**Kick-off: two-processor rack server, one unit high**

Our hosting customers fill 19-inch racks with general-purpose machines and pay for every unit of height. They want a two-processor server one unit high that runs day and night in filtered cold-aisle air. Plan for 100,000 a year.

**What it must take**
- Two processors for the LGA 4677 socket, 270 W each. The socket needs 600 to 1,300 N on each processor.
- 32 DDR5 memory modules, 4 W each.
- Eight 2.5-inch drives, 15 mm thick, 8 W each.
- Two OCP NIC 3.0 small cards, 15 W each, and two PCIe x16 cards, one full height and one low profile.
- Two M.2 2280 boot drives, changed from the rear.
- Two of our 1,000 W hot-plug supplies, 70 x 40 x 186 mm.

**What it must fit**
- EIA-310 racks: 44.45 mm a unit, 482.6 mm over the ears, holes 465.1 mm apart, body under 450 mm.
- Our slide rails, which take three studs a side, 197, 512 and 711 mm behind the front of the body and 21.5 mm up.
- Cabinets with 950 mm from the front door to the rear cabling, everything that sticks out included.

**Targets**
- At most 20 kg, so that two people can rack it.
- Full load on either supply alone.
- With any one fan stopped, exhaust air at most 20 °C warmer than intake.
- Drives and supplies changed while running; fans changed with the server drawn out. No tools for any of these.
- A drive's catch lets go at 30 N of finger force or less.
- The front has a cover that pulls off by hand.
- Metalwork, plastics and cooling together under 150 dollars a server, without electronics.

**Our works**

We are a sheet-metal and electronics assembly works. Our presses fold no tighter than an inside radius of one sheet thickness. All welding and riveting on the chassis must be finished before any electronics go in.

**Design reasoning**

**What 44.45 mm leaves**

Height decides almost everything, so I fix it first. The lid's outer face goes at 43.0 mm and its underside at 42.2. Over a 1.0 mm floor that leaves 41.2 mm inside. A memory module stands upright only if the board is low: board top at 7.4 mm, 2 mm of seat and 31.25 mm of module come to 40.65 mm. The largest standard fan that fits is 40 mm.

Next comes heat. Processors take 540 W, memory 128, drives 64, seven fans at 18 W 126, network cards 30, chipset 11 and boot drives 8, which is 907 W. I allow 960 W in the air, for regulator losses and slot cards. The brief permits a 20 °C rise; I aim for 15, because the air won't divide evenly. That takes 960 / (1.2 x 1,005 x 15) = 0.053 m³/s, or 53 l/s. Two 75 W cards make it 1,057 W before losses, and 16.5 °C.

**Front to rear**

A 69.85 mm wide drive can't stand on edge, and eight in one flat row need 560 mm. So they lie two high in four columns at 78 mm pitch. The width left over becomes two vented front panels.

The processors could stand one behind the other or side by side. In line, the second breathes the first one's exhaust, and a second row of 142 mm memory sockets takes the 822 mm overall length to 964, past the 950 limit. Side by side they fit: each sink is 79 mm wide in an 84.2 mm lane between memory sockets, and the 32 modules stand at 7.6 mm pitch in four groups of eight.

The fans go between drives and processors, where they pull through one and push through the other. A fan module is 45.6 mm wide. Eight of them, 39 mm for the lid's catch and a 16 mm cable way on each side need 436 mm, and I have 431. Seven it is. With one stopped, six carry 8.8 l/s each against a free flow of 15.1 (32 CFM). On a straight-line fan curve that leaves about 460 of 1,100 Pa for the flow path, less what is lost by air running back through the stopped fan. Foam blocks nearly close the cable ways, so little air runs back past the fans.

At the rear both supplies stand on the left, so their 12 V connectors share one end of the board. The rest splits at 21.4 mm height: network cards and ports below, PCIe cards lying flat above on two risers, and the boot drives in a small module between them.

**Getting 270 W out of a low sink**

Fins over the processor can be only 18.2 mm high. Fifty of them, 78 mm long, give 50 x 2 x 78 x 18.2 = 0.14 m². Four flattened heat pipes therefore run forward to a crosswise row of fins 192 mm wide, just behind the fans, which adds about a third and uses air that would otherwise pass only the memory. A vapour chamber or a copper base would spread heat better, but the price aim rules them out. The base is an aluminium 6063 extrusion with one open channel for the pipes; the fins are 0.3 mm strip, nickel-plated for soldering.

Clamping mustn't depend on the fitter's wrist. Four sleeve nuts bottom on a 2 mm steel bolster, so springs alone set the load. Each has 1.8 mm wire, 8.6 mm mean diameter and four active coils: 80,000 x 1.8⁴ / (8 x 8.6³ x 4) = 41 N/mm. Pressed 4.5 mm it gives 186 N, and four give 743 N. A 3 mm backplate under the board takes the pull; with its film it clears the floor by 0.8 mm, and the tips of its screws clear it by 0.4.

**Sheet metal**

At 100,000 a year, progressive dies and precoated coil are the cheap way, so nearly all the chassis is galvanised DX51D: 1.0 mm for the pan and 0.8 mm for most other pieces. Every chassis fold has an inside radius of one thickness. Hung from the outer rail studs, 514 mm apart, each wall carries half of 20 kg. At a lid slot only 32.7 mm of wall height is left: 100 x 514 / 8 over 1 x 32.7² / 6 is 36 MPa, with no help from the floor, against a tensile strength of 270. Doubling the pan and lid thickness would add about 5 kg and use up the whole mass allowance.

Thin sheet holds little thread. Where a screw must enter 0.8 mm sheet I draw a 1 mm collar and tap it M3, which gives three and a half threads. They strip at about 3.14 x 3 x 1.8 x 0.8 x 160 = 2,200 N, so the drivers are set to 0.5 Nm, which pulls about 0.5 / (0.2 x 0.003) = 830 N.

**Things that come out by hand**

Each drive sits in a steel tray between two dividers. Its handle turns on a pin, and as it shuts, a toe on the handle bears on the front edge of a window in the divider and pushes the plug to within 0.5 mm of home. To free the plug, one pulls on the opened handle. The handle's own top rail is the catch: 1.8 mm thick, 10 mm wide, in glass-filled PBT. Its barb must drop 0.8 mm to clear the tray's nose. With the finger over the barb, 26 mm from the root, that takes 3 x 9,000 x 4.86 x 0.8 / 26³ = 6 N; at the inner end of the finger ledge it is nearer 20 N. A 2.5 mm rail would be 2.7 times as stiff and exceed 30 N there.

A fan drops between floor pins that lead its plug onto the board's header, and the lid keeps it down. The lid itself can't need a screwdriver, so eight pins drop into L-slots in the walls and a lever draws it 6.5 mm forward. Risers are held by thumbscrews with a fold-up wing as key. The front cover is a moulded shell whose two end caps snap into the ear covers.

Mouldings are flame-retardant PC-ABS; drive handles, nut cups and latch wings are PBT with glass, for stiffness. Drives, fans, supplies, sockets, heat pipes and fasteners are bought.

**Order of assembly**

Standoffs, fan pins and rail studs are pressed into the bare pan. Dividers, panels, ears, roof, fan wall, supply cage and rear frame are then welded and riveted. Only after that come the ear covers with the status lights, the backplane and the main board with its backplates and bolsters. Processors, sinks, memory, network cards, risers and boot module follow, then foam, fans, supplies and drives. The four nuts of a sink are tightened crosswise, one turn at a time, until all bottom: a turn presses a spring 0.7 mm, so none gets more than 29 N ahead of the others. The lever housing is riveted to the lid on its own bench.

**Check against the brief**

- Height: met unloaded, 43.5 of 44.45 mm at the ear screws; the floor's sag under load must be worked out.
- Width: met. 482.6 mm over the ears, holes 465.1 apart, 435.4 over the lid and 439.8 over the rail studs, under 450.
- Rails: met; the studs are at the given places.
- Depth: met, about 822 of 950 mm from front cover to supply tabs.
- Contents: met, all have their places, but the drives' data cables aren't drawn yet and need theirs.
- Mass: met, 15 of 20 kg without slot cards and data cables.
- Processor load: met at nominal sizes, 743 N in 600 to 1,300. Spring tolerances must take less than 19 per cent off.
- One supply: missed with two 75 W PCIe cards, which take the load to 1,057 W before regulator losses. The 907 W listed leaves 93 W for those losses and for small cards, so this isn't a machine for accelerators. Question to the buyer, to be answered before release: is there a supply in the same case for 1,057 W plus those losses, or may the board cap the two cards at what 1,000 W leaves?
- Air with one fan stopped: not shown. The path's pressure drop has to be worked out against those 460 Pa, then tested, as must processor temperatures.
- Changes without tools: met for supplies at loads up to 1,000 W, for drives already in a tray and, once the server is drawn out, for fans. Missed for a bare drive, which takes four screws to fix in its tray. This stays open: the tray needs sprung pegs instead of screws, or the buyer must agree to spares sold in trays.
- Drive catch: met by calculation, 6 to 20 N of 30 before friction, still to be measured.
- Front cover: pulls off by hand; its force is to be tested.
- Folds, and welding before electronics: met, except that the sink fins are drawn with square folds and need 0.3 mm radii.
- Day-and-night running: not shown; the fans' rated life must be checked.
- Price: not costed yet; due before release. Coil-fed stampings and aluminium sink bases serve it.

Weak spots to mend: the front cover is only about 30 per cent open, which costs fan pressure, and needs larger slots if 460 Pa won't do. The tapped collars can be stripped by a driver set too high, so its setting must be locked. The wires that steady the sinks won't carry a fully driven spring, so they rely on the nuts being tightened in their order until thicker wire is sized for 186 N. The model also still has the 1,000 W supplies with no cap on the cards.

design.py (build123d, millimetres) builds the pieces and their assembly, and ends with product, the parts list, where each made piece names the folder of its shop programs. Its other words: bodies: what moves as one, the first standing still; joins: how the copies of a body hold; joints: a tree, each at 0 in the pose drawn; stops: copies that meet at the end of a range; springs: their two ends; cables: drawn only; order: each copy with the way it comes from, and how far; show: about six seconds of the product at work; beside: lies by the product; part_of: the larger machine; limbs: a latch, tab or flap that bends as part of its piece; yearly: how many are made in a year; spec: the ratings, loads, sizes and flows of such a product; tools: tool points with their payload. Part 1 of 3:

FILE: design.py
"""1U dual-socket rack server. x runs from the front of the drive cage to the rear; lid and bezel lie beside it."""
from math import asin, atan2, cos, degrees, hypot, radians, sin

from build123d import *


# Chassis
FLOOR, SHEET = 1.0, 0.8
HALF, REAR, HORN, TOP = 216.5, 772, 788, 42.2
LOW, HIGH = FLOOR + SHEET / 2, TOP - SHEET / 2  # middle lines of flanges on the floor and under the lid
INSIDE, RIM, RIM_START, HORN_START, HORN_RIM = HALF - FLOOR, 212, 135, 754, 205.5
SIDES = (1, -1)
LID_SLOTS, LID_PIN_Z, LID_STROKE = (163, 338, 564, 728), 35.1, 6.5
RAIL_STUDS, MID = (197, 512, 711), 21.5
FLOOR_BOSSES, FLOOR_BOSS_D, FLOOR_BOSS_H = [(167, 92), (161, -79), (176, 197), (176, -187)], 7, 1.5
FLOOR_RIBS, FLOOR_RIB_H = [(135, -30, 15, 2.5), (121.5, -118, 2, 138), (121.5, 26, 2, 138)], 0.8
FLOOR_MARKS, FLOOR_MARK_D, MARK_D, MARK_H = [(150, 64), (150, -43)], 4, 4.6, 0.4
COLLAR_H, STANDOFF_D, M3_CLEAR = 1.0, 4.2, 3.4
TIGHT, PIN_HOLE = 0.08, 1.98  # interference of clinched pins in sheet; bore for a spring pin of 2
PEG, SMALL_PEG, PEG_PLAY = 2.4, 1.6, 0.25  # heat-staked pegs

# Rack face: EIA-310, 19 inch, 1U
RACK_HALF, RACK_HOLE_Y, RACK_HOLE_STEP = 482.6 / 2, 465.1 / 2, 15.875
EAR_X, EAR_T, EAR_LEG, EAR_FRONT, EAR_INNER, EAR_WALL = 18.8, 1.2, 45, -9, 217.6, 2
EAR_SCREW, EAR_BOSS, EAR_CABLE_X, BEZEL_CATCH = (4, 230.4), 8.2, 11, (-5.6, -1.5)
FLAP_X, FLAP_Z, FLAP_Y, FLAP_HALF = -13.5, 6, 234.8, 6.3
LIGHT_X, LIGHT_Y, LIGHT_Z, LIGHT_PEGS, KEY_STROKE = -3, -224, (12, 18, 24, 30), (7.5, 34.5), 0.3

# Drive cage
CAGE, BAY_PITCH = 115, 78
DIVIDERS = [194.5 - BAY_PITCH * i for i in range(5)]
LEVELS = (1.8, 22)
BAYS = [(y - BAY_PITCH / 2, z) for y in DIVIDERS[:-1] for z in LEVELS]
RIVET_XS, RIVET_OFF, RIVET_HOLE = (5, 32, 72), 6, 3.25
PANELS = {"left": (195.3, 214.3, 204.5), "right": (-214.3, -118.3, -181)}  # from, to, rivet
RIVETS = [(x, y - RIVET_OFF) for i, y in enumerate(DIVIDERS) for x in (RIVET_XS[1:] if i < 3 else RIVET_XS[:1])]
RIVETS += [(RIVET_XS[0], p[2]) for p in PANELS.values()]
ROOF_MARKS = [(x, y) for x in RIVET_XS[1:] for y in (156, 68, -17)] + [(6, -23), (20, -198), (46, -198), (20, -211), (24, 221), (24, -221)]
BACKPLANE_X, BACKPLANE_T, BACKPLANE_Z, BACKPLANE_HALF, HOOKS, HOOK_DROP = 116, 2.4, (2.6, 38.6), 203, (9, 30), 3.3
RELEASE_X, RELEASE_Y, RELEASE_SCREW, BACKPLANE_PORT = 135, 112, 122, (196, 20.6)

# Carrier for a 2.5 inch drive to SFF-8201
DRIVE_W, DRIVE_L, DRIVE_H, DRIVE_END, DRIVE_Z = 69.85, 100.45, 15, 112, 2.2
DRIVE_HOLES = [(DRIVE_END - x, s * 61.72 / 2) for x in (14, 90.6) for s in SIDES]
DRIVE_PLUG_Y, DRIVE_PLUG_Z = 6, DRIVE_Z + 3.5
TRAY_HALF, TRAY_H, NOSE_X, NOSE_HALF, DIMPLE_D = 38.3, 18.4, 10.3, 36.6, 6.6
PIVOT_X, PIVOT_Y, TOE_R, TOE_FRONT, TOE_HEEL, TOE_Z = 4, -32.3, 7.2, 1.2, (1.2, 6.7), (4.6, 14.6)
HANDLE_FRONT, HANDLE_END, HANDLE_Z, HANDLE_WALL, PAWL_ROOT, PAWL_ANGLE = -6, 37, (1.9, 17.3), 1.8, 6, 3.6
PAWL_FOOT = HANDLE_Z[0] + HANDLE_WALL + (HANDLE_END - PAWL_ROOT) * sin(radians(PAWL_ANGLE))
HANDLE_OPEN = degrees(asin((NOSE_X - PIVOT_X) / hypot(*TOE_HEEL)) - atan2(*TOE_HEEL))

# Fans: 40 x 56, holes 32 apart
FANS = (177, 131, 70, -17.5, -63.5, -124, -170)
FAN_X, FAN_L, FAN_Z, FAN_HOLE, FAN_HALF, FAN_WALL_X, FAN_WALL_HALF = 198, 56, 21.2, 16, 23, 195.4, 199.5
FAN_END, HOLDER_T, FAN_PIN_X, FAN_PLUG_X = FAN_X + FAN_L, 2.4, 235, 270
FAN_SCREWS = [(FAN_HOLE, FAN_Z + FAN_HOLE), (-FAN_HOLE, FAN_Z - FAN_HOLE)]
FAN_PINS = sorted({y + s * FAN_HALF for y in FANS for s in SIDES})
PLUG_NOTCH, FOAM_L, FOAM_SECTION = (262, 263.2), 18, [(-8, 0), (-1, 0), (8, 9), (8, TOP - FLOOR), (-8, TOP - FLOOR)]
CATCH_X, CATCH_Y, CATCH_Z, CATCH_T = 235, 27, 23.4, 1.5

# Main board
BOARD_Z, BOARD_T, BOARD_FRONT, BOARD_HALF = 5, 2.4, 260, 211
DECK = BOARD_Z + BOARD_T
CPU_X, CPUS = 419, (102.2, -102.2)
REGULATOR_X, REGULATOR = 343, (21, 52)
CPU_STUDS = [(u * 51.5, v * 29) for u in SIDES for v in SIDES]
BOLSTER_SCREWS, BOLSTER_T, BACKPLATE_T, FILM_T = [(u * 51.5, 0) for u in SIDES], 2, 3, 0.2
PLATE_SIZE, PLATE_WINDOW = (116, 76), (26, 34)
DIMM_X, DIMM_PITCH, DIMM_L, DIMM_H, DIMM_T, DIMM_SEAT = 412.5, 7.6, 133.35, 31.25, 1.27, 2  # DDR5 RDIMM
DIMMS = [first - DIMM_PITCH * i for first in (200.6, 57, -3.8, -147.4) for i in range(8)]
WHITE_SLOTS = [y for i, y in enumerate(DIMMS) if i % 2 == (i // 8) % 2]
CHIPSET, CHIPSET_H, PUSH_PINS = (585, -150), 2.4, [(-17.5, 14.4), (17.5, -14.4)]
CHIP_SINK_L, CHIP_SINK_BASE, CHIP_SINK_H, CHIP_FINS, CHIP_FIN_PITCH, CHIP_FIN_T = 44, 2.5, 9, 13, 3.2, 1
CHIP_SINK_SLOTS, CHIP_SLOT_W, PIN_POCKET = (-9.5, 9.5), 5, 9
GUARD_X, GUARD_Y, GUARD_HALF = 402.5, 206.5, 88.5
SUPPORT_X, SUPPORTS, SUPPORT_HOLES = 515, (38.5, -113.5), [(-11, -8), (-11, -83)]
POWER_PORT, LIGHT_PORT, BOOT_PORT = (269, 192), (269, -204), (538, -52)
SUPPORT_MARKS = [(-16, -45.5), (-16, -53)]

# Processor heat sink
SINK_Z, SINK_L, SINK_HALF, SINK_T, SINK_HOLE, PLATE_T = DECK + 8, 118, 39.5, 6, 6.6, 0.8
PIPE_W, PIPE_H, PIPE_PITCH, PIPE_R, PIPE_END, CROSS_X, CROSS_HALF = 6.9, 4.5, 7, 18, 51, -97.3, 96
FIN_T, FIN_PITCH, FIN_FOOT, FIN_TOP = 0.3, 1.6, SINK_T + PLATE_T, 25
FINS = {  # x from, x to, y of the first fin, count, foot
    "main": (-39, 39, -39.35, 50, FIN_FOOT), "tail": (39, 58, -16.95, 22, FIN_FOOT),
    "cross": (CROSS_X - 7.2, CROSS_X + 7.2, -39.35, 50, FIN_FOOT),
    "long wing": (CROSS_X - 6.2, CROSS_X + 6.2, 39.6, 36, FIN_FOOT), "short wing": (CROSS_X - 6.2, CROSS_X + 6.2, -57.5, 12, FIN_FOOT),
    "tip": (CROSS_X - 6.2, CROSS_X + 6.2, -CROSS_HALF, 6, SINK_T)}
CUP_FLOOR, SPRING_L, SPRING_FREE, SPRING_D, SPRING_WIRE = 1.2, 13, 17.5, 10.4, 1.8
WIRE_D, WIRE_LEG, WIRE_LOOP, WIRE_Z, WIRE_R = 1.2, (2.2, 8.6), (7, 9.2), (DECK + BOLSTER_T - SINK_Z, 18), 1.8
HOOK_Y, HOOK_Z = (-7.5, -4.5), WIRE_Z[1] + WIRE_D / 2 + 0.5 - FIN_FOOT
WIRE_HOLES = [(x + s * WIRE_LEG[0], y - WIRE_LEG[1] * y / abs(y)) for x, y in CPU_STUDS for s in SIDES]

# Rear: supplies, OCP NIC 3.0 bays, PCIe risers, boot module
PSU_X, PSU_W, PSU_H, PSUS, PSU_GAP, PSU_CARD_Z = 586, 70, 40, (179.3, 107.7), 0.4, 12.4
PSU_LATCH_ROOT, PSU_BARB, PSU_LATCH_ANGLE = 725, (755, 762), 3
PSU_WALL = PSUS[1] - PSU_W / 2 - PSU_GAP - SHEET / 2
PSU_MARKS = [(646, 194), (721, 91)]
OCPS, OCP_W, OCP_L, OCP_Z, OCP_EDGE, OCP_SCREW, OCP_RIB_Y, OCP_RIB_H = (9, -168), 76, 115, 4.2, 655, (44, 11), 29, 2.4
OCP_RAIL, OCP_RIB = (666, 758), (76, 3)
SHELF = DECK + 14  # top of the rear frame and of the hexagon posts
PORTS = {"RJ45": -45, "USB 1": -70, "USB 2": -92}
RISERS, RISER_REAR, RISER_T, RISER_SCREWS, RISER_SCREW_Z = (-90, 60), 762, 1.57, (618, 708), 35
RISER_OFF, RISER_SLOT_X, CARD_SLOT_Z, PCIE_SEAT = SHEET + COLLAR_H, 672.2, 26, 3.4  # the key stands 59 from the PCIe bracket
BRACKETS = ((104.86, 120), (68.08, 79.2))  # PCIe CEM, full height and low profile: from the card's edge to under the tab, length
BLANKS = [(y - RISER_OFF - RISER_T - PCIE_SEAT - tab - SHEET / 2, length) for y, (tab, length) in zip(RISERS, BRACKETS)]
BLANK_SCREW = (767.3, 31)
RISER_MARKS = ((735, -189), (733, 5))
LATCH_OFF, REAR_LATCH_OFF, LATCH_Z = 6.5, 5, 37.5
LATCHES = [(536, RISERS[0] + LATCH_OFF, 0), (536, RISERS[1] + LATCH_OFF, 0), (731, RISERS[1] + REAR_LATCH_OFF, 180)]
BOOT_Y, BOOT_SIDE, BOOT_POST, BOOT_SCREW, BOOT_BOARD_SCREWS = -50.5, -22, (570, -41), (765.5, -30), (604, 665)
BOOT_FLOOR, BOOT_PLUG_X, BOOT_LATCH_END, BOOT_LATCH_TOP = SHELF + SHEET, 627.5, 623, 37
BOOT_DECK, BOOT_DRIVES, BOOT_PEGS = BOOT_FLOOR + COLLAR_H + 1.6, (29, 34.8), [(607, BOOT_Y + s * 15) for s in SIDES]
GUIDE_X, GUIDE_HALF, GUIDE_PEGS, BOOT_WALL = 719, 33, [(u * 24, sum(BOOT_DRIVES) / 2) for u in SIDES], 13.8
BOOT_MARKS = [(716, -27.5), (751, -27.5), (722, -84), (748, -84)]

POSTS = [(x, y) for x, y, _ in LATCHES] + [BOOT_POST]
GUARD_HOLES = [(GUARD_X + u * GUARD_HALF, v * GUARD_Y) for v in SIDES for u in SIDES]
BOARD_SCREWS = [(281, 59), (281, -137), (283, 200), (283, -4), (284, -204), (308, 102), (308, -102), (492, 102), (492, -102), (524, 158),
                (553, 141), (553, 201), (575, 64), (626, -204), (640, 36), (640, -120), (745, -57), (745, -110)]
BOARD_SCREWS += [(SUPPORT_X + u, y + v) for y in SUPPORTS for u, v in SUPPORT_HOLES]
STANDOFFS = BOARD_SCREWS + GUARD_HOLES + POSTS

# Lid and bezel
LID_FRONT, LID_SKIRT, LID_HALF = 115.3, 24.8, HALF + 0.4 + SHEET / 2
LEVER_Z, LEVER_FRONT, LEVER_HALF, LEVER_OPEN, HOUSING_Z = 37.9, -29.7, 8, 51, 34  # along the lever, from its pin
TAB_T, TAB_GAP, TAB_HALF, TAB_FOOT, TAB_ANGLE = 1.2, 2.2, 5, -8.2, 6.5
LID_RIVETS = [(x, CATCH_Y + s * 15) for x in (215, 241) for s in SIDES]
BEZEL_HALF, BEZEL_H, BEZEL_DEEP, BEZEL_WALL, CAP_PEGS = 213, 21, 11, 2, [(175, 0), (208, 0)]
LID_AT, BEZEL_AT = Pos(0, 680, -LID_SKIRT), Pos(40, 680, 4) * Rot(0, 0, 90)

CUT = Mode.SUBTRACT


# Sketches. Across the axis x they lie in (y, z), across y in (x, z), across z in (x, y).
def outline(points, r=0):
    clockwise = sum(p[0] * q[1] - p[1] * q[0] for p, q in zip(points, points[1:] + points[:1])) < 0
    with BuildSketch() as s:
        Polygon(*(points[::-1] if clockwise else points), align=None)
        if r:
            fillet(s.vertices(), r)
    return s.face()


def rect(u0, u1, v0, v1, r=0):
    return outline([(u0, v0), (u1, v0), (u1, v1), (u0, v1)], r)


def pad(u, v, length, width, r=0):
    return rect(u - length / 2, u + length / 2, v - width / 2, v + width / 2, r)


def discs(centres, d):
    return [Pos(u, v) * Face(Wire.make_circle(d / 2)) for u, v in centres]


def grid(u, v, length, width, pitch, count):
    cell = pad(u, v, length, width)
    return [Pos(pitch[0] * i, pitch[1] * j) * cell for i in range(count[0]) for j in range(count[1])]


def peg_holes(centres, peg=PEG):
    """One round hole, and slots that point at it."""
    (a, b), d = centres[0], peg + PEG_PLAY
    return discs(centres[:1], d) + [Pos(u, v) * Rot(0, 0, degrees(atan2(v - b, u - a))) * pad(0, 0, d + 0.6, d, 0.8) for u, v in centres[1:]]


def guard_openings(spoke):
    """Eight sectors over a fan's blades, too narrow for a finger."""
    with BuildSketch() as s:
        Circle(18.3)
        Circle(8.4, mode=CUT)
        for angle in range(0, 180, 45):
            Rectangle(40, spoke, rotation=angle, mode=CUT)
    return [Pos(0, FAN_Z) * f for f in s.faces()]


def spring_finger(x, y, angle):
    """The U-shaped cut round an earthing finger; the finger is left flat"""
    with BuildSketch() as s:
        SlotOverall(20, 5.4)
        SlotOverall(18, 3.4, mode=CUT)
        with Locations((-10, 0)):
            Rectangle(8, 8, mode=CUT)
    return Pos(x, y) * Rot(0, 0, angle) * s.face()


# Features, added to the part that is being built
def prism(axis, faces, a, b, mode=Mode.ADD, draft=0):
    """Extrudes sketches along an axis from a to b; draft narrows them toward b."""
    plane = {"x": Plane.YZ.offset(a), "y": Plane.XZ.offset(-a), "z": Plane.XY.offset(a)}[axis]
    solids = extrude(faces, abs(b - a), dir=(0, 0, 1), taper=draft, clean=False, mode=Mode.PRIVATE).solids()
    add([plane.location * (s if (b > a) != (axis == "y") else s.mirror(Plane.XY)) for s in solids], mode=mode)


def block(x0, x1, y0, y1, z0, z1, mode=Mode.ADD):
    prism("z", rect(x0, x1, y0, y1), z0, z1, mode)


def strip(axis, path, a, b, t=SHEET):
    """Sheet with square bends along its middle line; the inner radius is one thickness."""
    points = [Vector(p) for p in path]
    left = [Vector(0, 0, t / 2).cross((q - p).normalized()) for p, q in zip(points, points[1:])]
    shifts = [left[0], *(m + n for m, n in zip(left, left[1:])), left[-1]]
    with BuildSketch() as s:
        Polygon(*[p + n for p, n in zip(points, shifts)], *[p - n for p, n in zip(points, shifts)][::-1], align=None)
        for p, m, n in zip(points[1:], left, left[1:]):
            inward = (m + n) * (1 if m.cross(n).Z > 0 else -1)
            for corner, radius in ((p + inward, t), (p - inward, 2 * t)):
                fillet(s.vertices().sort_by_distance(corner)[0], radius)
    prism(axis, s.face(), a, b)


def emboss(tops, z, h, t=SHEET):
    """Flat tops raised h from the sheet's upper face at z, with 45 degree walls."""
    for lower, mode in ((0, Mode.ADD), (t, CUT)):
        prism("z", [Face(f.outer_wire().offset_2d(h)) for f in tops], z - lower, z - lower + h, mode, 45)


def marks(centres, z, t=SHEET):
    """Half-shears sunk into the sheet's upper face at z."""
    prism("z", discs(centres, MARK_D), z - t, z - t - MARK_H)
    prism("z", discs(centres, MARK_D), z, z - MARK_H, CUT)


def collars(axis, centres, face, way, t=SHEET):
    """Drawn collars, tapped M3: three and a half threads, which is all that thin sheet gives."""
    prism(axis, discs(centres, 3 + t), face, face + way * COLLAR_H)
    prism(axis, discs(centres, 3), face - way * t, face + way * COLLAR_H, CUT)


def pegs(axis, centres, face, way, t, staked, d=PEG):
    """Pegs through a wall t thick; staking melts what stands proud of it into a head."""
    prism(axis, discs(centres, d), face, face + way * (t + (0 if staked else 1.7 * d)), draft=0.5)
    if staked:
        prism(axis, discs(centres, 2 * d), face + way * t, face + way * (t + 0.4 * d))


def turned(*steps):
    """A round bought part along z, from (diameter, from, to)."""
    with BuildPart() as p:
        for d, a, b in steps:
            prism("z", discs([(0, 0)], d), a, b)
    return p.part


# Chassis
def supply_catch():
    return rect(PSU_BARB[0] - 1, PSU_BARB[1] + 0.6, MID - 6, MID + 6)


def make_pan():
    with BuildPart() as p:
        y, z = HALF - FLOOR / 2, TOP - FLOOR / 2
        strip("x", [(-HORN_RIM, z), (-y, z), (-y, FLOOR / 2), (y, FLOOR / 2), (y, z), (RIM, z)], 0, HORN, FLOOR)
        prism("x", [rect(-HALF, HALF, 0, SHELF), rect(0, HALF, SHELF, TOP)], REAR, HORN, CUT)
        prism("z", [rect(0, RIM_START, -HALF, HALF), rect(RIM_START, HORN_START, -RIM, 0), rect(PSU_X - 2, REAR, 0, HALF)], TOP - 2.5, TOP, CUT)
        low, high = LID_PIN_Z - 2.4, LID_PIN_Z + 2.4
        slots = [outline([(x - LID_STROKE, low), (x + 16, low), (x + 16, TOP), (x, TOP), (x, high), (x - LID_STROKE, high)]) for x in LID_SLOTS]
        prism("y", slots + discs([(x, MID) for x in RAIL_STUDS], 5 - TIGHT) + discs([(EAR_CABLE_X, MID)], 6), -HALF, HALF, CUT)
        prism("y", supply_catch(), RIM, HALF, CUT)
        prism("z", discs(STANDOFFS, STANDOFF_D) + discs([(FAN_PIN_X, y) for y in FAN_PINS], 3 - TIGHT), 0, FLOOR, CUT)
        emboss(discs(FLOOR_BOSSES, FLOOR_BOSS_D), FLOOR, FLOOR_BOSS_H, FLOOR)
        emboss([pad(*rib, 0.8) for rib in FLOOR_RIBS], FLOOR, FLOOR_RIB_H, FLOOR)
        emboss(discs(FLOOR_MARKS, FLOOR_MARK_D), FLOOR, FLOOR_RIB_H, FLOOR)
        collars("z", [(RELEASE_X, RELEASE_SCREW)], FLOOR, 1, FLOOR)
    return p.part


def make_cage_roof():
    with BuildPart() as p:
        y, z, start = HALF + SHEET / 2, TOP + SHEET / 2, EAR_LEG + 2
        strip("x", [(-y, 28), (-y, z), (y, z), (y, 28)], start, CAGE)
        half = [(0, EAR_INNER), (EAR_FRONT, EAR_INNER), (EAR_FRONT, RACK_HALF), (EAR_X + EAR_T, RACK_HALF), (EAR_X + EAR_T, 224.8), (29, 224.8),
                (29, HALF + SHEET), (start - 1.5, HALF + SHEET), (start - 1.5, 215), (start, 215)]
        prism("z", outline(half + [(x, -y) for x, y in half[::-1]]), TOP, TOP + SHEET)
        holes = discs(RIVETS, RIVET_HOLE) + discs([(EAR_SCREW[0], s * EAR_SCREW[1]) for s in SIDES], 2.9) + discs([(74, -169), (46, -209)], 2)
        prism("z", holes, TOP, TOP + SHEET, CUT)
        marks(ROOF_MARKS, TOP + SHEET)
    return p.part


def make_divider():
    with BuildPart() as p:
        back, ledge = BACKPLANE_X + BACKPLANE_T + 0.4, LEVELS[1] - SHEET / 2
        hooks = [outline([(BACKPLANE_X, z), (back + 2.4, z), (back + 2.4, z + 6), (back + 0.5, z + 6), (back, z + 5), (back, z + 3), (BACKPLANE_X, z + 3)]) for z in HOOKS]
        prism("y", [rect(0, BACKPLANE_X, LOW + 1.2, HIGH - 1.2)] + hooks, -SHEET / 2, SHEET / 2)
        for z, runs in ((LOW, [(0, 10, -1), (12, 62, 1), (64, 106, -1)]), (HIGH, [(0, 42, -1), (44, 62, 1), (64, 80, -1), (82, 106, 1)])):
            for a, b, side in runs:
                strip("x", [(0, MID), (0, z), (side * 11.5, z)], a, b)
        ledges = [(13, 27, -1), (32, 46, 1), (72, 86, -1), (91, 105, 1)]
        windows = [rect(PIVOT_X - TOE_FRONT - 0.5, 9.6, z + TOE_Z[0] - 0.6, z + TOE_Z[1] + 0.6) for z in LEVELS]
        prism("y", windows + [rect(a - 1.2, b + 1.2, ledge - 1.8, ledge + 5.2) for a, b, _ in ledges], -1, 1, CUT)
        for a, b, side in ledges:
            strip("x", [(0, ledge - 4), (0, ledge), (side * 4.5, ledge)], a, b)
        prism("z", discs([(x, -RIVET_OFF) for x in RIVET_XS], RIVET_HOLE), TOP - SHEET, TOP, CUT)
    return p.part


def fascia_pegs(side):
    a, b, _ = PANELS[side]
    return [(y, z) for y in ((a + 8, b - 8) if b - a > 30 else ((a + b) / 2,)) for z in (6.2, 37)]

def make_front_panel(side):
    a, b, rivet = PANELS[side]
    with BuildPart() as p:
        strip("y", [(10.5, LOW), (SHEET / 2, LOW), (SHEET / 2, HIGH), (10.5, HIGH)], a, b if side == "left" else b - 12)
        block(0, SHEET, a, b, LOW + 1.2, HIGH - 1.2)
        n = int((b - a - 1) // 6)
        prism("x", grid((a + b) / 2 - 3 * (n - 1), 12.6, 4.6, 4.6, (6, 6), (n, 4)) + peg_holes(fascia_pegs(side)), 0, SHEET, CUT)
        prism("z", discs([(RIVET_XS[0], rivet)], RIVET_HOLE), TOP - SHEET, TOP, CUT)
    return p.part

def make_fascia(side, staked=True):
    a, b, _ = PANELS[side]
    n = round((b - a) / 19)
    pitch = (b - a - 2) / n
    with BuildPart() as p:
        prism("x", rect(a, b, 1.4, 41.8), 0, HANDLE_FRONT, draft=1)
        rows = [(8.2, 20.8), (22.4, 35)]
        prism("x", [rect(a + 2 + pitch * i, a + pitch * (i + 1), *z) for i in range(n) for z in rows], HANDLE_FRONT, 0, CUT, 1)
        prism("x", [rect(a + 2, b - 2, *z) for z in ((3, 4.8), (38.4, 40.2))], HANDLE_FRONT, 0, CUT, 1)
        pegs("x", fascia_pegs(side), 0, 1, SHEET, staked)
    return p.part


def make_rack_ear():
    with BuildPart() as p:
        x, y = EAR_X + EAR_T / 2, HALF + EAR_T / 2
        strip("z", [(x, RACK_HALF), (x, y), (EAR_LEG, y)], MID - TOP, TOP - MID, EAR_T)
        prism("x", discs([(RACK_HOLE_Y, k * RACK_HOLE_STEP) for k in (-1, 0, 1)], 5.6 - TIGHT), EAR_X, EAR_X + EAR_T, CUT)
    return p.part


def make_ear_cover(side, staked=True):
    """side 1 is the left cover, -1 the right one with the status lights."""
    bottom, back = 2 * MID - TOP, EAR_FRONT + EAR_WALL
    with BuildPart() as p:
        prism("x", rect(EAR_INNER, RACK_HALF, bottom, TOP, 1.5), EAR_X, EAR_FRONT, draft=0.6)
        y0, y1, z0, z1, rib = EAR_INNER + EAR_WALL, RACK_HALF - EAR_WALL, bottom + EAR_WALL, TOP - EAR_WALL, 0.8
        key = RACK_HOLE_STEP - 2.4
        room = [(y0, z0), (RACK_HOLE_Y - rib, z0), (RACK_HOLE_Y - rib, MID - key), (RACK_HOLE_Y + rib, MID - key), (RACK_HOLE_Y + rib, z0), (y1, z0), (y1, z1),
                (EAR_SCREW[1] + 2.5, z1), (EAR_SCREW[1] + 2.5, TOP - EAR_BOSS), (EAR_SCREW[1] - 2.5, TOP - EAR_BOSS), (EAR_SCREW[1] - 2.5, z1), (y0, z1)]
        prism("x", outline(room), EAR_X, back, CUT, 0.6)
        prism("x", pad(RACK_HOLE_Y, MID - RACK_HOLE_STEP, 2 * rib, 4.8), EAR_X, EAR_X + EAR_T)  # key in the ear's lower hole
        prism("x", pad(FLAP_Y, FLAP_Z, 8.9, 4.4), EAR_FRONT, FLAP_X, draft=0.6)
        prism("y", discs([(FLAP_X, FLAP_Z)], 4.3), FLAP_Y - 4.3, FLAP_Y + 4.3)
        prism("y", discs([(FLAP_X, FLAP_Z)], PIN_HOLE), FLAP_Y - 5, FLAP_Y + 5, CUT)
        prism("y", discs([(EAR_CABLE_X, MID)], 6) + [rect(*BEZEL_CATCH, MID - 5, MID + 5)], EAR_INNER, y0 + 0.5, CUT)  # cable hole and bezel catch
        prism("z", discs([EAR_SCREW], 2), TOP - EAR_BOSS - 0.5, TOP, CUT)
        prism("x", discs([(RACK_HOLE_Y + 1, MID)], 7), EAR_FRONT, back, CUT)
        if side < 0:
            prism("x", [pad(-LIGHT_Y, z, 3.6, 3.6, 0.6) for z in LIGHT_Z], EAR_FRONT, back, CUT)
            prism("x", discs([(-LIGHT_Y, z) for z in LIGHT_PEGS], 3.2), back, LIGHT_X - 1)
            pegs("x", [(-LIGHT_Y, z) for z in LIGHT_PEGS], LIGHT_X - 1, 1, 1, staked, SMALL_PEG)
    return p.part if side > 0 else mirror(p.part, Plane.XZ)


def make_ear_flap():
    """About its pin; it swings forward to uncover the rack screw."""
    top, wall = TOP - FLAP_Z - 0.6, 1.7
    with BuildPart() as p:
        prism("x", rect(-FLAP_HALF, FLAP_HALF, -2.4, top), 3.6, -4, draft=1)
        prism("x", rect(wall - FLAP_HALF, FLAP_HALF - wall, -4, top - wall), 3.6, wall - 4, CUT, 1)
        prism("x", pad(0, top - 3.5, 11, 1.6), -4, -5)  # finger ridge
        prism("y", discs([(0, 0)], PIN_HOLE), -FLAP_HALF, FLAP_HALF, CUT)
    return p.part


def make_light_board():
    with BuildPart() as p:
        prism("z", rect(-3.7, 3.7, LIGHT_PEGS[0] - 2.8, LIGHT_PEGS[1] + 2.8), 0, 1)
        prism("z", discs([(0, z) for z in LIGHT_PEGS], SMALL_PEG + PEG_PLAY), 0, 1, CUT)
    return p.part


def make_power_switch():
    with BuildPart() as p:
        prism("x", pad(0, 0, 4.6, 4.6), 0, -2.4)
        prism("x", pad(0, 0, 3.1, 3.1), -1.7, -2.4, CUT)
    return p.part


def make_power_button():
    with BuildPart() as p:
        prism("x", pad(0, 0, 3, 3, 0.4), -1.7 - KEY_STROKE, -5.8)
    return p.part


def make_fan_wall():
    with BuildPart() as p:
        strip("y", [(184, LOW), (FAN_WALL_X, LOW), (FAN_WALL_X, HIGH), (184, HIGH)], -FAN_WALL_HALF, FAN_WALL_HALF)
        prism("x", [rect(y - 19, y + 19, 4.4, 38.8, 9) for y in FANS], FAN_WALL_X - 1, FAN_WALL_X + 1, CUT)
        prism("z", [pad(190, y + v, 5, 10) for y in FANS for v in (-14.5, 0, 14.5)], TOP - SHEET, TOP, CUT)
    return p.part


def make_foam_block():
    """A baffle beside the fan wall, bevelled for the leads."""
    with BuildPart() as p:
        prism("x", outline(FOAM_SECTION), -FOAM_L / 2, FOAM_L / 2)
    return p.part


def make_lid_catch():
    foot, top = FLOOR + CATCH_T / 2, CATCH_Z - CATCH_T / 2
    with BuildPart() as p:
        strip("x", [(-18.5, foot), (-8.6, foot), (-8.6, top), (8, top)], -10, 11, CATCH_T)
        prism("z", discs([(0, 0)], 4 - TIGHT), CATCH_Z - CATCH_T, CATCH_Z, CUT)
    return p.part


def make_supply_cage():
    outer, between = INSIDE - SHEET / 2, sum(PSUS) / 2
    with BuildPart() as p:
        strip("x", [(PSU_WALL - 10, LOW), (PSU_WALL, LOW), (PSU_WALL, HIGH), (outer, HIGH), (outer, 8)], PSU_X, REAR)
        block(720, REAR, 60, 75, 0, 3.2, CUT)
        windows = [(596, 638), (675, 717), (739, REAR + 2)]
        prism("z", [rect(a, b, between - 1.8, 188) for a, b in windows] + [rect(740, REAR, 60, 116)], TOP - 2.2, TOP, CUT)
        for a, b in windows:  # the metal of each window hangs down between the supplies
            strip("x", [(between - 5, HIGH), (between, HIGH), (between, FLOOR + 0.4)], a + 1.2, min(b - 1.2, REAR))
        prism("y", [rect(680, 697, 32, TOP), rect(LID_SLOTS[3] - LID_STROKE - 1, LID_SLOTS[3] + 17, 32, TOP)], RIM + 1, HALF, CUT)
        prism("y", supply_catch(), between - 1, HALF, CUT)
        marks(PSU_MARKS, TOP)
    return p.part


def make_rear_frame():
    x, z = REAR - SHEET / 2, SHELF - SHEET / 2
    with BuildPart() as p:
        strip("y", [(761, LOW), (x, LOW), (x, z), (759, z)], -INSIDE + 1.2, PSU_WALL - 1)
        ports = [rect(y - OCP_W / 2 - 0.6, y + OCP_W / 2 + 0.6, 3.9, 17.8) for y in OCPS] + [pad(PORTS["RJ45"], DECK + 5.3, 14.6, 11.4)]
        ports += [pad(PORTS[k], DECK + 3.5, 14.6, 7.8) for k in ("USB 1", "USB 2")]
        vents = grid(-114, 6.5, 4, 3.6, (5.4, 4.8), (3, 3)) + grid(60, 6.5, 4, 3.6, (5.4, 4.8), (2, 3))
        prism("x", ports + vents, REAR - SHEET, REAR, CUT)
        collars("x", [(y + OCP_SCREW[0], OCP_SCREW[1]) for y in OCPS], REAR - SHEET, -1)
        collars("z", [BOOT_SCREW], SHELF - SHEET, -1)
    return p.part


def make_ocp_rail():
    y, z = OCP_W / 2 + 0.9, OCP_Z + 2.6
    with BuildPart() as p:
        strip("x", [(3.6 - y, z), (-y, z), (-y, LOW), (y, LOW), (y, z), (y - 3.6, z)], *OCP_RAIL)
        emboss([pad(sum(OCP_RAIL) / 2, s * OCP_RIB_Y, *OCP_RIB, 1) for s in SIDES], FLOOR + SHEET, OCP_RIB_H)
    return p.part


# Drives
def make_drive_tray():
    y = TRAY_HALF - SHEET / 2
    with BuildPart() as p:
        strip("x", [(-y, TRAY_H), (-y, SHEET / 2), (y, SHEET / 2), (y, TRAY_H)], 0, DRIVE_END - 1)
        lead_in = outline([(DRIVE_END - 7, TRAY_H), (DRIVE_END - 1, TRAY_H - 3), (DRIVE_END - 1, TRAY_H)])
        prism("y", lead_in, -TRAY_HALF, TRAY_HALF, CUT)
        prism("y", rect(0, NOSE_X + SHEET, TOE_Z[0] - 0.8, TOE_Z[1] + 0.8), -TRAY_HALF, TRAY_HALF, CUT)  # room for its handle's toe, and the neighbour's
        prism("z", pad(60, 0, 56, 44, 4), 0, SHEET, CUT)
        emboss(discs(DRIVE_HOLES, DIMPLE_D), SHEET, DRIVE_Z - SHEET)
        prism("z", discs(DRIVE_HOLES, M3_CLEAR), 0, DRIVE_Z, CUT)
    return p.part


def make_drive_nose():
    x, low, high = NOSE_X + SHEET / 2, 1.5 * SHEET, TRAY_H - SHEET / 2
    with BuildPart() as p:
        strip("y", [(0, low), (x, low), (x, high), (0, high)], -NOSE_HALF, NOSE_HALF)
        prism("x", grid(-29, 6.6, 4.8, 4.8, (6, 6), (11, 2)), NOSE_X, NOSE_X + SHEET, CUT)
        prism("z", discs([(PIVOT_X, PIVOT_Y)], 2.15), 0, TRAY_H, CUT)
        block(PIVOT_X - 0.4, PIVOT_X + 3.6, 29.5, 34.8, TRAY_H - SHEET, TRAY_H, CUT)
    return p.part


def make_drive_handle():
    """The free end of its top rail is the pawl; a finger presses the ledge under it down onto the bottom rail."""
    (z0, z1), w, end = HANDLE_Z, HANDLE_WALL, HANDLE_END
    with BuildPart() as p:
        frame = [(PIVOT_Y + 1, z0), (end, z0), (end, z0 + w), (PAWL_ROOT, z0 + w), (PAWL_ROOT, z1 - w), (end - w, z1 - w), (end - w, PAWL_FOOT + w),
                 (20, PAWL_FOOT + w), (20, PAWL_FOOT), (end, PAWL_FOOT), (end, z1), (PIVOT_Y + 1, z1)]
        prism("x", outline(frame), PIVOT_X, HANDLE_FRONT, draft=0.6)
        prism("x", grid(-21.2, (z0 + z1) / 2, 8.8, z1 - z0 - 2 * w + 0.2, (10.5, 0), (3, 1)), HANDLE_FRONT, PIVOT_X, CUT, 0.6)
        prism("z", outline([(HANDLE_FRONT, PIVOT_Y), (HANDLE_FRONT, PIVOT_Y + 5), (2.6, PIVOT_Y)]), z0, z1, CUT)
        prism("z", discs([(PIVOT_X, PIVOT_Y)], 5.2), z0 - 0.1, z1 + 0.1)
        prism("z", Pos(PIVOT_X, PIVOT_Y) * outline([(-TOE_FRONT, 0), (2.5, 0), (TOE_HEEL[0], -TOE_HEEL[1]), (0, -TOE_R), (-TOE_FRONT, -TOE_R)]), *TOE_Z)
        prism("y", outline([(PIVOT_X, z1 - w), (PIVOT_X + 2.8, z1 - w), (PIVOT_X + 2.8, z1 - 0.2), (PIVOT_X + 0.5, TRAY_H), (PIVOT_X, TRAY_H)]), 30.5, 34)  # barb
        prism("x", rect(PAWL_ROOT - 1.6, PAWL_ROOT - 0.2, z0 + 0.7, z1 - 0.7), PIVOT_X, NOSE_X, draft=0.6)  # stop on the nose
        prism("z", discs([(PIVOT_X, PIVOT_Y)], PIN_HOLE), 0, TRAY_H, CUT)
    return p.part


def make_drive():
    with BuildPart() as p:
        prism("z", rect(DRIVE_END - DRIVE_L, DRIVE_END, -DRIVE_W / 2, DRIVE_W / 2, 1.5), DRIVE_Z, DRIVE_Z + DRIVE_H)
        prism("x", pad(DRIVE_PLUG_Y, DRIVE_PLUG_Z, 44, 7), DRIVE_END - 5, DRIVE_END, CUT)
        prism("x", pad(DRIVE_PLUG_Y, DRIVE_PLUG_Z, 37, 1.2), DRIVE_END - 5, DRIVE_END)
        prism("z", discs(DRIVE_HOLES, 3), DRIVE_Z, DRIVE_Z + 4, CUT)
    return p.part


def make_drive_socket():  # SFF-8639
    with BuildPart() as p:
        nose = DRIVE_END - 5
        prism("x", pad(DRIVE_PLUG_Y, DRIVE_PLUG_Z, 42, 5), nose, BACKPLANE_X)
        prism("x", pad(DRIVE_PLUG_Y, DRIVE_PLUG_Z, 37.4, 1.4), nose, DRIVE_END + 0.5, CUT)
        prism("x", pad(DRIVE_PLUG_Y, DRIVE_PLUG_Z, 40.2, 4.2), nose, nose + 1.4, CUT, 45)
    return p.part


def make_backplane():
    """Its x is the server's -y, its y is z, and its upper side faces the drives."""
    low, high = BACKPLANE_Z
    with BuildPart() as p:
        prism("z", rect(-BACKPLANE_HALF, BACKPLANE_HALF, low, high), 0, BACKPLANE_T)
        air = [rect(-y - 29, -y + 29, *z, 1.5) for y, _ in BAYS[::2] for z in ((12.4, 22.6), (32.6, high + 3))] + [rect(126, 196, 9, 32, 1.5)]
        air += [rect(2.8 - RELEASE_Y, 12 - RELEASE_Y, 32.6, high + 3, 1.5)]  # the notch for the release's nose
        slots = [rect(-y - 0.7, -y + 0.7, z - HOOK_DROP - 0.3, z + 3) for y in DIVIDERS for z in HOOKS]
        prism("z", air + slots, 0, BACKPLANE_T, CUT)
    return p.part


def make_backplane_release():
    """Its nose lies over the backplane's edge; bent toward -y it stands over a notch."""
    nose, top = BACKPLANE_Z[1] + 0.2, TOP - 0.6
    with BuildPart() as p:
        blade = [(RELEASE_X - 10, FLOOR), (RELEASE_X + 10, FLOOR), (RELEASE_X + 12, 34), (RELEASE_X + 12, top), (CAGE + 0.5, top), (CAGE + 0.5, nose),
                 (121, nose), (RELEASE_X - 10, 30)]
        prism("y", outline(blade), RELEASE_Y, RELEASE_Y - 2.4)
        prism("y", rect(121, RELEASE_X + 12, top - 2.4, top), RELEASE_Y - 2.4, RELEASE_Y - 6.5, draft=1)
        foot = [(-10, FLOOR), (10, FLOOR), (10, 8), (8, 8), (8, 4.3), (-8, 4.3), (-8, 8), (-10, 8)]
        prism("y", Pos(RELEASE_X, 0) * outline(foot), RELEASE_Y, RELEASE_Y + 33, draft=0.5)
        prism("z", discs([(RELEASE_X, RELEASE_SCREW)], 4.3), FLOOR, 5, CUT)
    return p.part


def make_cable_clip():
    with BuildPart() as p:
        strip("x", [(-10, FLOOR + 0.6), (0, FLOOR + 0.6), (0, 26), (16.5, 26)], -7, 7, 1.2)
        prism("z", discs([(0, 9)], 8), 26.6, 26.2, CUT)
    return p.part


# Fans
def make_fan():
    with BuildPart() as p:
        for a, b in ((FAN_X, FAN_X + 4), (FAN_X + 23, FAN_X + 33), (FAN_END - 4, FAN_END)):
            prism("x", pad(0, FAN_Z, 40, 40, 2.5), a, b)
        prism("x", discs([(0, FAN_Z)], 41.8), FAN_X, FAN_END)
        prism("x", pad(0, FAN_Z, 40, 40), FAN_X, FAN_END, Mode.INTERSECT)
        prism("y", outline([(FAN_X, FAN_Z + 19.3), (FAN_X + 0.7, FAN_Z + 20), (FAN_X, FAN_Z + 20)]), -20, 20, CUT)
        prism("x", discs([(0, FAN_Z)], 38) + discs([(u * FAN_HOLE, FAN_Z + v * FAN_HOLE) for u in SIDES for v in SIDES], 3.4), FAN_X, FAN_END, CUT)
        prism("x", [pad(0, FAN_Z, 39, 1.5), pad(0, FAN_Z, 1.5, 39)] + discs([(0, FAN_Z)], 20), FAN_X + 25, FAN_X + 31)
        prism("x", discs([(0, FAN_Z)], 3), FAN_X + 5, FAN_END - 5)
    return p.part


def make_fan_rotor():
    with BuildPart() as p:
        Cylinder(10, 22)
        with PolarLocations(13.5, 5):
            Box(9, 1, 21, rotation=(32, 0, 0))
        Cylinder(18.5, 22, mode=Mode.INTERSECT)
        Cylinder(1.53, 22, mode=CUT)
    return p.part


def make_fan_grille():
    x, z = FAN_X - SHEET / 2, FAN_Z + 20.1 + SHEET / 2
    with BuildPart() as p:
        strip("y", [(x, FLOOR + 0.1), (x, z), (FAN_X + 4.5, z)], -21, 21)
        prism("x", guard_openings(1.2), FAN_X - 1, FAN_X, CUT)
        collars("x", FAN_SCREWS, FAN_X - SHEET, -1)
    return p.part


def make_fan_holder():
    edge, back, top = FAN_HALF - 0.2, FAN_END + HOLDER_T, FAN_Z + 20
    with BuildPart() as p:
        prism("x", rect(-edge, edge, FLOOR, top), FAN_END, back)
        prism("x", guard_openings(1.4) + discs(FAN_SCREWS, M3_CLEAR), FAN_END, back, CUT)
        prism("x", [rect(s * 20.15, s * edge, FLOOR, 13) for s in SIDES], FAN_END, FAN_PIN_X - 6, draft=0.5)
        prism("x", [rect(s * 20.15, s * edge, top - 12, top) for s in SIDES], FAN_END, FAN_END - 11, draft=0.5)
        prism("z", discs([(FAN_PIN_X, s * FAN_HALF) for s in SIDES], 3.5), FLOOR, 13, CUT)  # grooves for the floor pins
        prism("x", rect(-edge, -20.4, 17.5, 22.5), back, back + 8, draft=0.5)
        block(*PLUG_NOTCH, -edge, 0.55 - edge, 17, 23, CUT)
    return p.part


def make_fan_plug():
    with BuildPart() as p:
        prism("z", pad(FAN_PLUG_X, -FAN_HALF, 18, 10, 1), 15.4, 25)
        prism("z", grid(FAN_PLUG_X - 2.4, -FAN_HALF, 1.2, 7, (2.4, 0), (3, 1)), 25, 25.6)
        prism("z", pad(FAN_PLUG_X, -FAN_HALF, 9, 5), 9.6, 15.4)
        prism("x", [pad(-21.6, 20, 2.4, 5), pad(-24.2, 20, 1, 5)], FAN_PLUG_X - 9, FAN_PLUG_X - 5.5, CUT)
        block(PLUG_NOTCH[0] + 0.15, PLUG_NOTCH[1] - 0.15, -22.8, -22.35, 17.5, 22.5)  # its latch, in the notch of the holder's finger
    return p.part


def make_fan_header():
    with BuildPart() as p:
        prism("z", pad(FAN_PLUG_X, -FAN_HALF, 12.4, 8.4), DECK, 15.2)
        prism("z", pad(FAN_PLUG_X, -FAN_HALF, 9.3, 5.3), 9.4, 15.2, CUT)
        prism("z", pad(FAN_PLUG_X, -FAN_HALF, 11.7, 7.7), 15.2, 14, CUT, 45)
    return p.part


# Main board and what stands on it
def make_main_board():
    notch, finger = OCP_W / 2 + 3, PSU_WALL - 1.4
    edge = [(BOARD_FRONT, -BOARD_HALF), (OCP_EDGE, -BOARD_HALF), (OCP_EDGE, OCPS[1] + notch), (REAR - 2.5, OCPS[1] + notch), (REAR - 2.5, OCPS[0] - notch),
            (OCP_EDGE, OCPS[0] - notch), (OCP_EDGE, OCPS[0] + notch), (742, OCPS[0] + notch), (742, finger), (PSU_X - 1, finger), (PSU_X - 1, BOARD_HALF),
            (BOARD_FRONT, BOARD_HALF)]
    with BuildPart() as p:
        prism("z", outline(edge, 1.5), 0, BOARD_T)
        holes = discs(STANDOFFS + [(CHIPSET[0] + u, CHIPSET[1] + v) for u, v in PUSH_PINS], 3.4)
        holes += discs([(CPU_X + u, y + v) for y in CPUS for u, v in CPU_STUDS], 4.5) + discs([(CPU_X + u, y + v) for y in CPUS for u, v in BOLSTER_SCREWS], 3.4)
        prism("z", holes, 0, BOARD_T, CUT)
    return p.part


def make_backplate():
    with BuildPart() as p:
        prism("z", pad(0, 0, *PLATE_SIZE, 4), 0, BACKPLATE_T)
        prism("z", [pad(0, 0, *PLATE_WINDOW, 3)] + discs(CPU_STUDS, 4) + discs(BOLSTER_SCREWS, 3), 0, BACKPLATE_T, CUT)
    return p.part


def make_backplate_film():  # keeps the plate off the vias of the core rail
    with BuildPart() as p:
        prism("z", pad(0, 0, *PLATE_SIZE, 4), 0, FILM_T)
        prism("z", [pad(0, 0, *PLATE_WINDOW, 3)] + discs(CPU_STUDS + BOLSTER_SCREWS, 4.5), 0, FILM_T, CUT)
    return p.part

def make_bolster():
    with BuildPart() as p:
        prism("z", pad(0, 0, *PLATE_SIZE, 4), 0, BOLSTER_T)
        prism("z", [pad(0, 0, 83, 63, 1)] + discs(CPU_STUDS, 4.5) + discs(BOLSTER_SCREWS, M3_CLEAR), 0, BOLSTER_T, CUT)
    return p.part


def make_socket():  # LGA 4677
    with BuildPart() as p:
        prism("z", pad(0, 0, 82, 62, 1), 0, 5)
        prism("z", pad(0, 0, 77.7, 56.7), 4, 5, CUT)
    return p.part

def make_core_regulator():
    """Eight power stages with their chokes, under the heat pipes."""
    with BuildPart() as p:
        prism("z", pad(0, 0, *REGULATOR), 0, 1.2)
        prism("z", grid(3.5, -22.4, 11, 5.6, (0, 6.4), (1, 8)), 1.2, 6)
    return p.part


def make_processor():
    with BuildPart() as p:
        prism("z", pad(0, 0, 77.5, 56.5), 4, 5.5)
        prism("z", pad(0, 0, 68, 50, 2), 5.5, SINK_Z - DECK)
    return p.part


def make_processor_carrier():
    with BuildPart() as p:
        prism("z", pad(0, 0, 87, 67, 2), 5.5, 7.7)
        prism("z", pad(0, 0, 68.4, 50.4, 2), 5.5, 7.7, CUT)
        prism("z", [pad(s * 42.4, 0, 2.2, 30) for s in SIDES] + [pad(0, s * 32.4, 40, 2.2) for s in SIDES], 5.5, 3)
    return p.part


def sink_section():
    half, floor = 2 * PIPE_PITCH + 0.05, SINK_T - PIPE_H
    return [(-SINK_HALF, 0), (SINK_HALF, 0), (SINK_HALF, SINK_T), (half, SINK_T), (half, floor), (-half, floor), (-half, SINK_T), (-SINK_HALF, SINK_T)]


def make_sink_base():
    with BuildPart() as p:
        prism("x", outline(sink_section()), -SINK_L / 2, SINK_L / 2)
        prism("z", discs(CPU_STUDS, SINK_HOLE) + discs(WIRE_HOLES, 1.8), 0, SINK_T, CUT)
    return p.part


def make_heat_pipe(lane):
    """Flattened to 4.5; lane 0 is the outer pipe, 1 the inner. It runs level"""
    x, y, r = CROSS_X + PIPE_PITCH * (0.5 - lane), PIPE_PITCH * (1.5 - lane), PIPE_R + PIPE_PITCH * lane
    with BuildPart() as p:
        with BuildLine() as path:
            FilletPolyline((PIPE_END, y), (x, y), (x, CROSS_HALF), radius=r)
        with BuildSketch(Plane.YZ.offset(PIPE_END)), Locations((y, 0)):
            SlotOverall(PIPE_W, PIPE_H)
        sweep(path=path.wire())
    return p.part


def make_fin_plate():
    front, back, end, wing = CROSS_X - 7.2, CROSS_X + 7.2, SINK_L / 2, FINS["short wing"][2]
    with BuildPart() as p:
        prism("z", outline([(end, -SINK_HALF), (end, SINK_HALF), (back - 1, SINK_HALF), (back - 1, CROSS_HALF), (front + 1, CROSS_HALF), (front + 1, SINK_HALF),
                            (front, SINK_HALF), (front, -SINK_HALF), (front + 1, -SINK_HALF), (front + 1, wing), (back - 1, wing), (back - 1, -SINK_HALF)]), 0, PLATE_T)
        window = [(back, 33.5), (-end, 33.5), (-end, 17), (-40, 17)]
        prism("z", [outline(window + [(x, -y) for x, y in window[::-1]], 1)] + discs(CPU_STUDS, SINK_HOLE) + discs(WIRE_HOLES, 1.8), 0, PLATE_T, CUT)
    return p.part


def make_fins(name):
    x0, x1, y, count, foot = FINS[name]
    with BuildPart() as p:
        block(x0, x1, y, y + (count - 1) * FIN_PITCH + FIN_T, foot, FIN_TOP)
        prism("x", grid(y + (FIN_PITCH + FIN_T) / 2, (foot + FIN_TOP) / 2, FIN_PITCH - FIN_T, FIN_TOP - foot - 2 * FIN_T, (FIN_PITCH, 0), (count - 1, 1)), x0, x1, CUT)
    return p.part


def make_nut_cup():
    legs = [(s * WIRE_LEG[0], -WIRE_LEG[1]) for s in SIDES]
    with BuildPart() as p:
        prism("z", rect(-7.4, 7.4, -10.6, 10, 2), 0, CUP_FLOOR)
        prism("z", discs([(0, 0)], 13.8), CUP_FLOOR, 8, draft=1)
        prism("z", rect(-3.8, 3.8, -10.4, -4), CUP_FLOOR, 4)
        prism("z", discs([(0, 0)], SPRING_D + 0.8), 8, CUP_FLOOR, CUT, 1)
        prism("z", discs([(0, 0)], 6.4) + discs(legs, WIRE_D + 0.2), 0, 8, CUT)
        x = WIRE_LOOP[0] + WIRE_D / 2
        prism("z", rect(-x - 1.2, x + 1.2, *HOOK_Y), 0, CUP_FLOOR)
        for s in SIDES:  # hooks over the wire
            prism("z", rect(s * x, s * (x + 1.2), *HOOK_Y), CUP_FLOOR, HOOK_Z + 1.6, draft=0.5)
            prism("y", outline([(s * (x - 0.8), HOOK_Z), (s * (x + 0.4), HOOK_Z), (s * (x + 0.4), HOOK_Z + 1.6)]), HOOK_Y[0] + 0.2, HOOK_Y[1] - 0.2)
    return p.part


def wire_path():
    (a, b), (c, d), (low, high) = WIRE_LEG, WIRE_LOOP, WIRE_Z
    half = [(a, -b, low), (a, -b, high), (c, -b, high), (c, d, high)]
    return half + [(-x, y, z) for x, y, z in half[::-1]]


def make_tilt_wire():
    with BuildPart() as p:
        with BuildLine() as path:
            points = [Vector(q) for q in wire_path()]
            start = points[0]
            for before, corner, after in zip(points, points[1:], points[2:]):
                into, out = (corner - before).normalized(), (after - corner).normalized()
                Line(start, corner - into * WIRE_R)
                start = TangentArc(corner - into * WIRE_R, corner + out * WIRE_R, tangent=into) @ 1
            Line(start, points[-1])
        with BuildSketch(Plane(points[0])):
            Circle(WIRE_D / 2)
        sweep(path=path.wire())
    return p.part


def make_sink_spring():
    with BuildPart() as p:
        prism("z", discs([(0, 0)], SPRING_D), 0, SPRING_L)
        prism("z", discs([(0, 0)], SPRING_D - 2 * SPRING_WIRE), 0, SPRING_L, CUT)
    return p.part


def make_sink_nut():
    """It bottoms on the bolster, so the spring sets the load. The clip that keeps nut, spring and cup on a loose sink is left out"""
    head = SINK_Z + FIN_FOOT + CUP_FLOOR + SPRING_L - DECK - BOLSTER_T
    with BuildPart() as p:
        add(turned((6, 0, head), (SPRING_D, head, head + 1.2), (8, head + 1.2, head + 3.6)))
        prism("z", discs([(0, 0)], 4), 0, 17, CUT)
        prism("z", outline([((2.7 - 0.7 * (i % 2)) * cos(radians(30 * i)), (2.7 - 0.7 * (i % 2)) * sin(radians(30 * i))) for i in range(12)]), head + 0.6, head + 3.6, CUT)
    return p.part


def make_memory_socket():
    end = DIMM_L / 2
    with BuildPart() as p:
        half = [(71, 0), (71, 22), (end - 1.5, 22), (end - 1.5, 5.5)]
        prism("y", outline(half + [(-x, z) for x, z in half[::-1]]), -3.1, 3.1)
        half = [(end + 0.1, DIMM_SEAT), (end + 0.1, 18), (end - 0.5, 18), (end - 0.5, 18.6), (end + 0.1, 20.5), (end + 0.1, 22)]
        prism("y", outline(half + [(-x, z) for x, z in half[::-1]]), -0.7, 0.7, CUT)
    return p.part


def make_ejector():
    with BuildPart() as p:
        prism("z", pad(0, 0, 4.2, 5.8, 0.5), 22, 26)
    return p.part


def make_memory():
    with BuildPart() as p:
        prism("y", rect(-DIMM_L / 2, DIMM_L / 2, DIMM_SEAT, DIMM_SEAT + DIMM_H), -DIMM_T / 2, DIMM_T / 2)
        prism("y", [pad(s * DIMM_L / 2, 19.4, 4, 3) for s in SIDES], -1, 1, CUT)
    return p.part


def make_memory_chips():
    with BuildPart() as p:
        prism("y", [pad(s * 33, 19.5, 58, 23) for s in SIDES], DIMM_T / 2, DIMM_T / 2 + 1.1)
        mirror(about=Plane.XZ)
    return p.part


def make_chipset():
    with BuildPart() as p:
        prism("z", pad(0, 0, 23, 22), 0, CHIPSET_H)
    return p.part


def chip_sink_section():
    first = -(CHIP_FINS - 1) / 2 * CHIP_FIN_PITCH
    comb = [(first + i * CHIP_FIN_PITCH + s * CHIP_FIN_T / 2, z) for i in range(CHIP_FINS)
            for s, z in ((-1, CHIP_SINK_BASE), (-1, CHIP_SINK_H), (1, CHIP_SINK_H), (1, CHIP_SINK_BASE))]
    return [(comb[0][0], 0), *comb[1:-1], (comb[-1][0], 0)]


def make_chipset_sink():
    with BuildPart() as p:
        prism("x", outline(chip_sink_section()), -CHIP_SINK_L / 2, CHIP_SINK_L / 2)
        prism("z", [pad(x, 0, CHIP_SLOT_W, 44) for x in CHIP_SINK_SLOTS], CHIP_SINK_BASE, CHIP_SINK_H, CUT)
        prism("z", [pad(x, y, PIN_POCKET + 2, PIN_POCKET - 0.5) for x, y in PUSH_PINS], CHIP_SINK_BASE, CHIP_SINK_H, CUT)
        prism("z", discs(PUSH_PINS, 4.2), 0, CHIP_SINK_H, CUT)
    return p.part


def make_cable_guard():
    with BuildPart() as p:
        ends = [(s * GUARD_HALF, 0) for s in SIDES]
        prism("z", [pad(0, 0, 2 * GUARD_HALF, 4)] + [pad(*end, 8.6, 8.6, 2) for end in ends], 0, 2)
        prism("z", pad(0, 0, 2 * GUARD_HALF - 9, 2.1), 2, 30, draft=0.6)
        prism("z", discs(ends, 3.6), 0, 2, CUT)
    return p.part
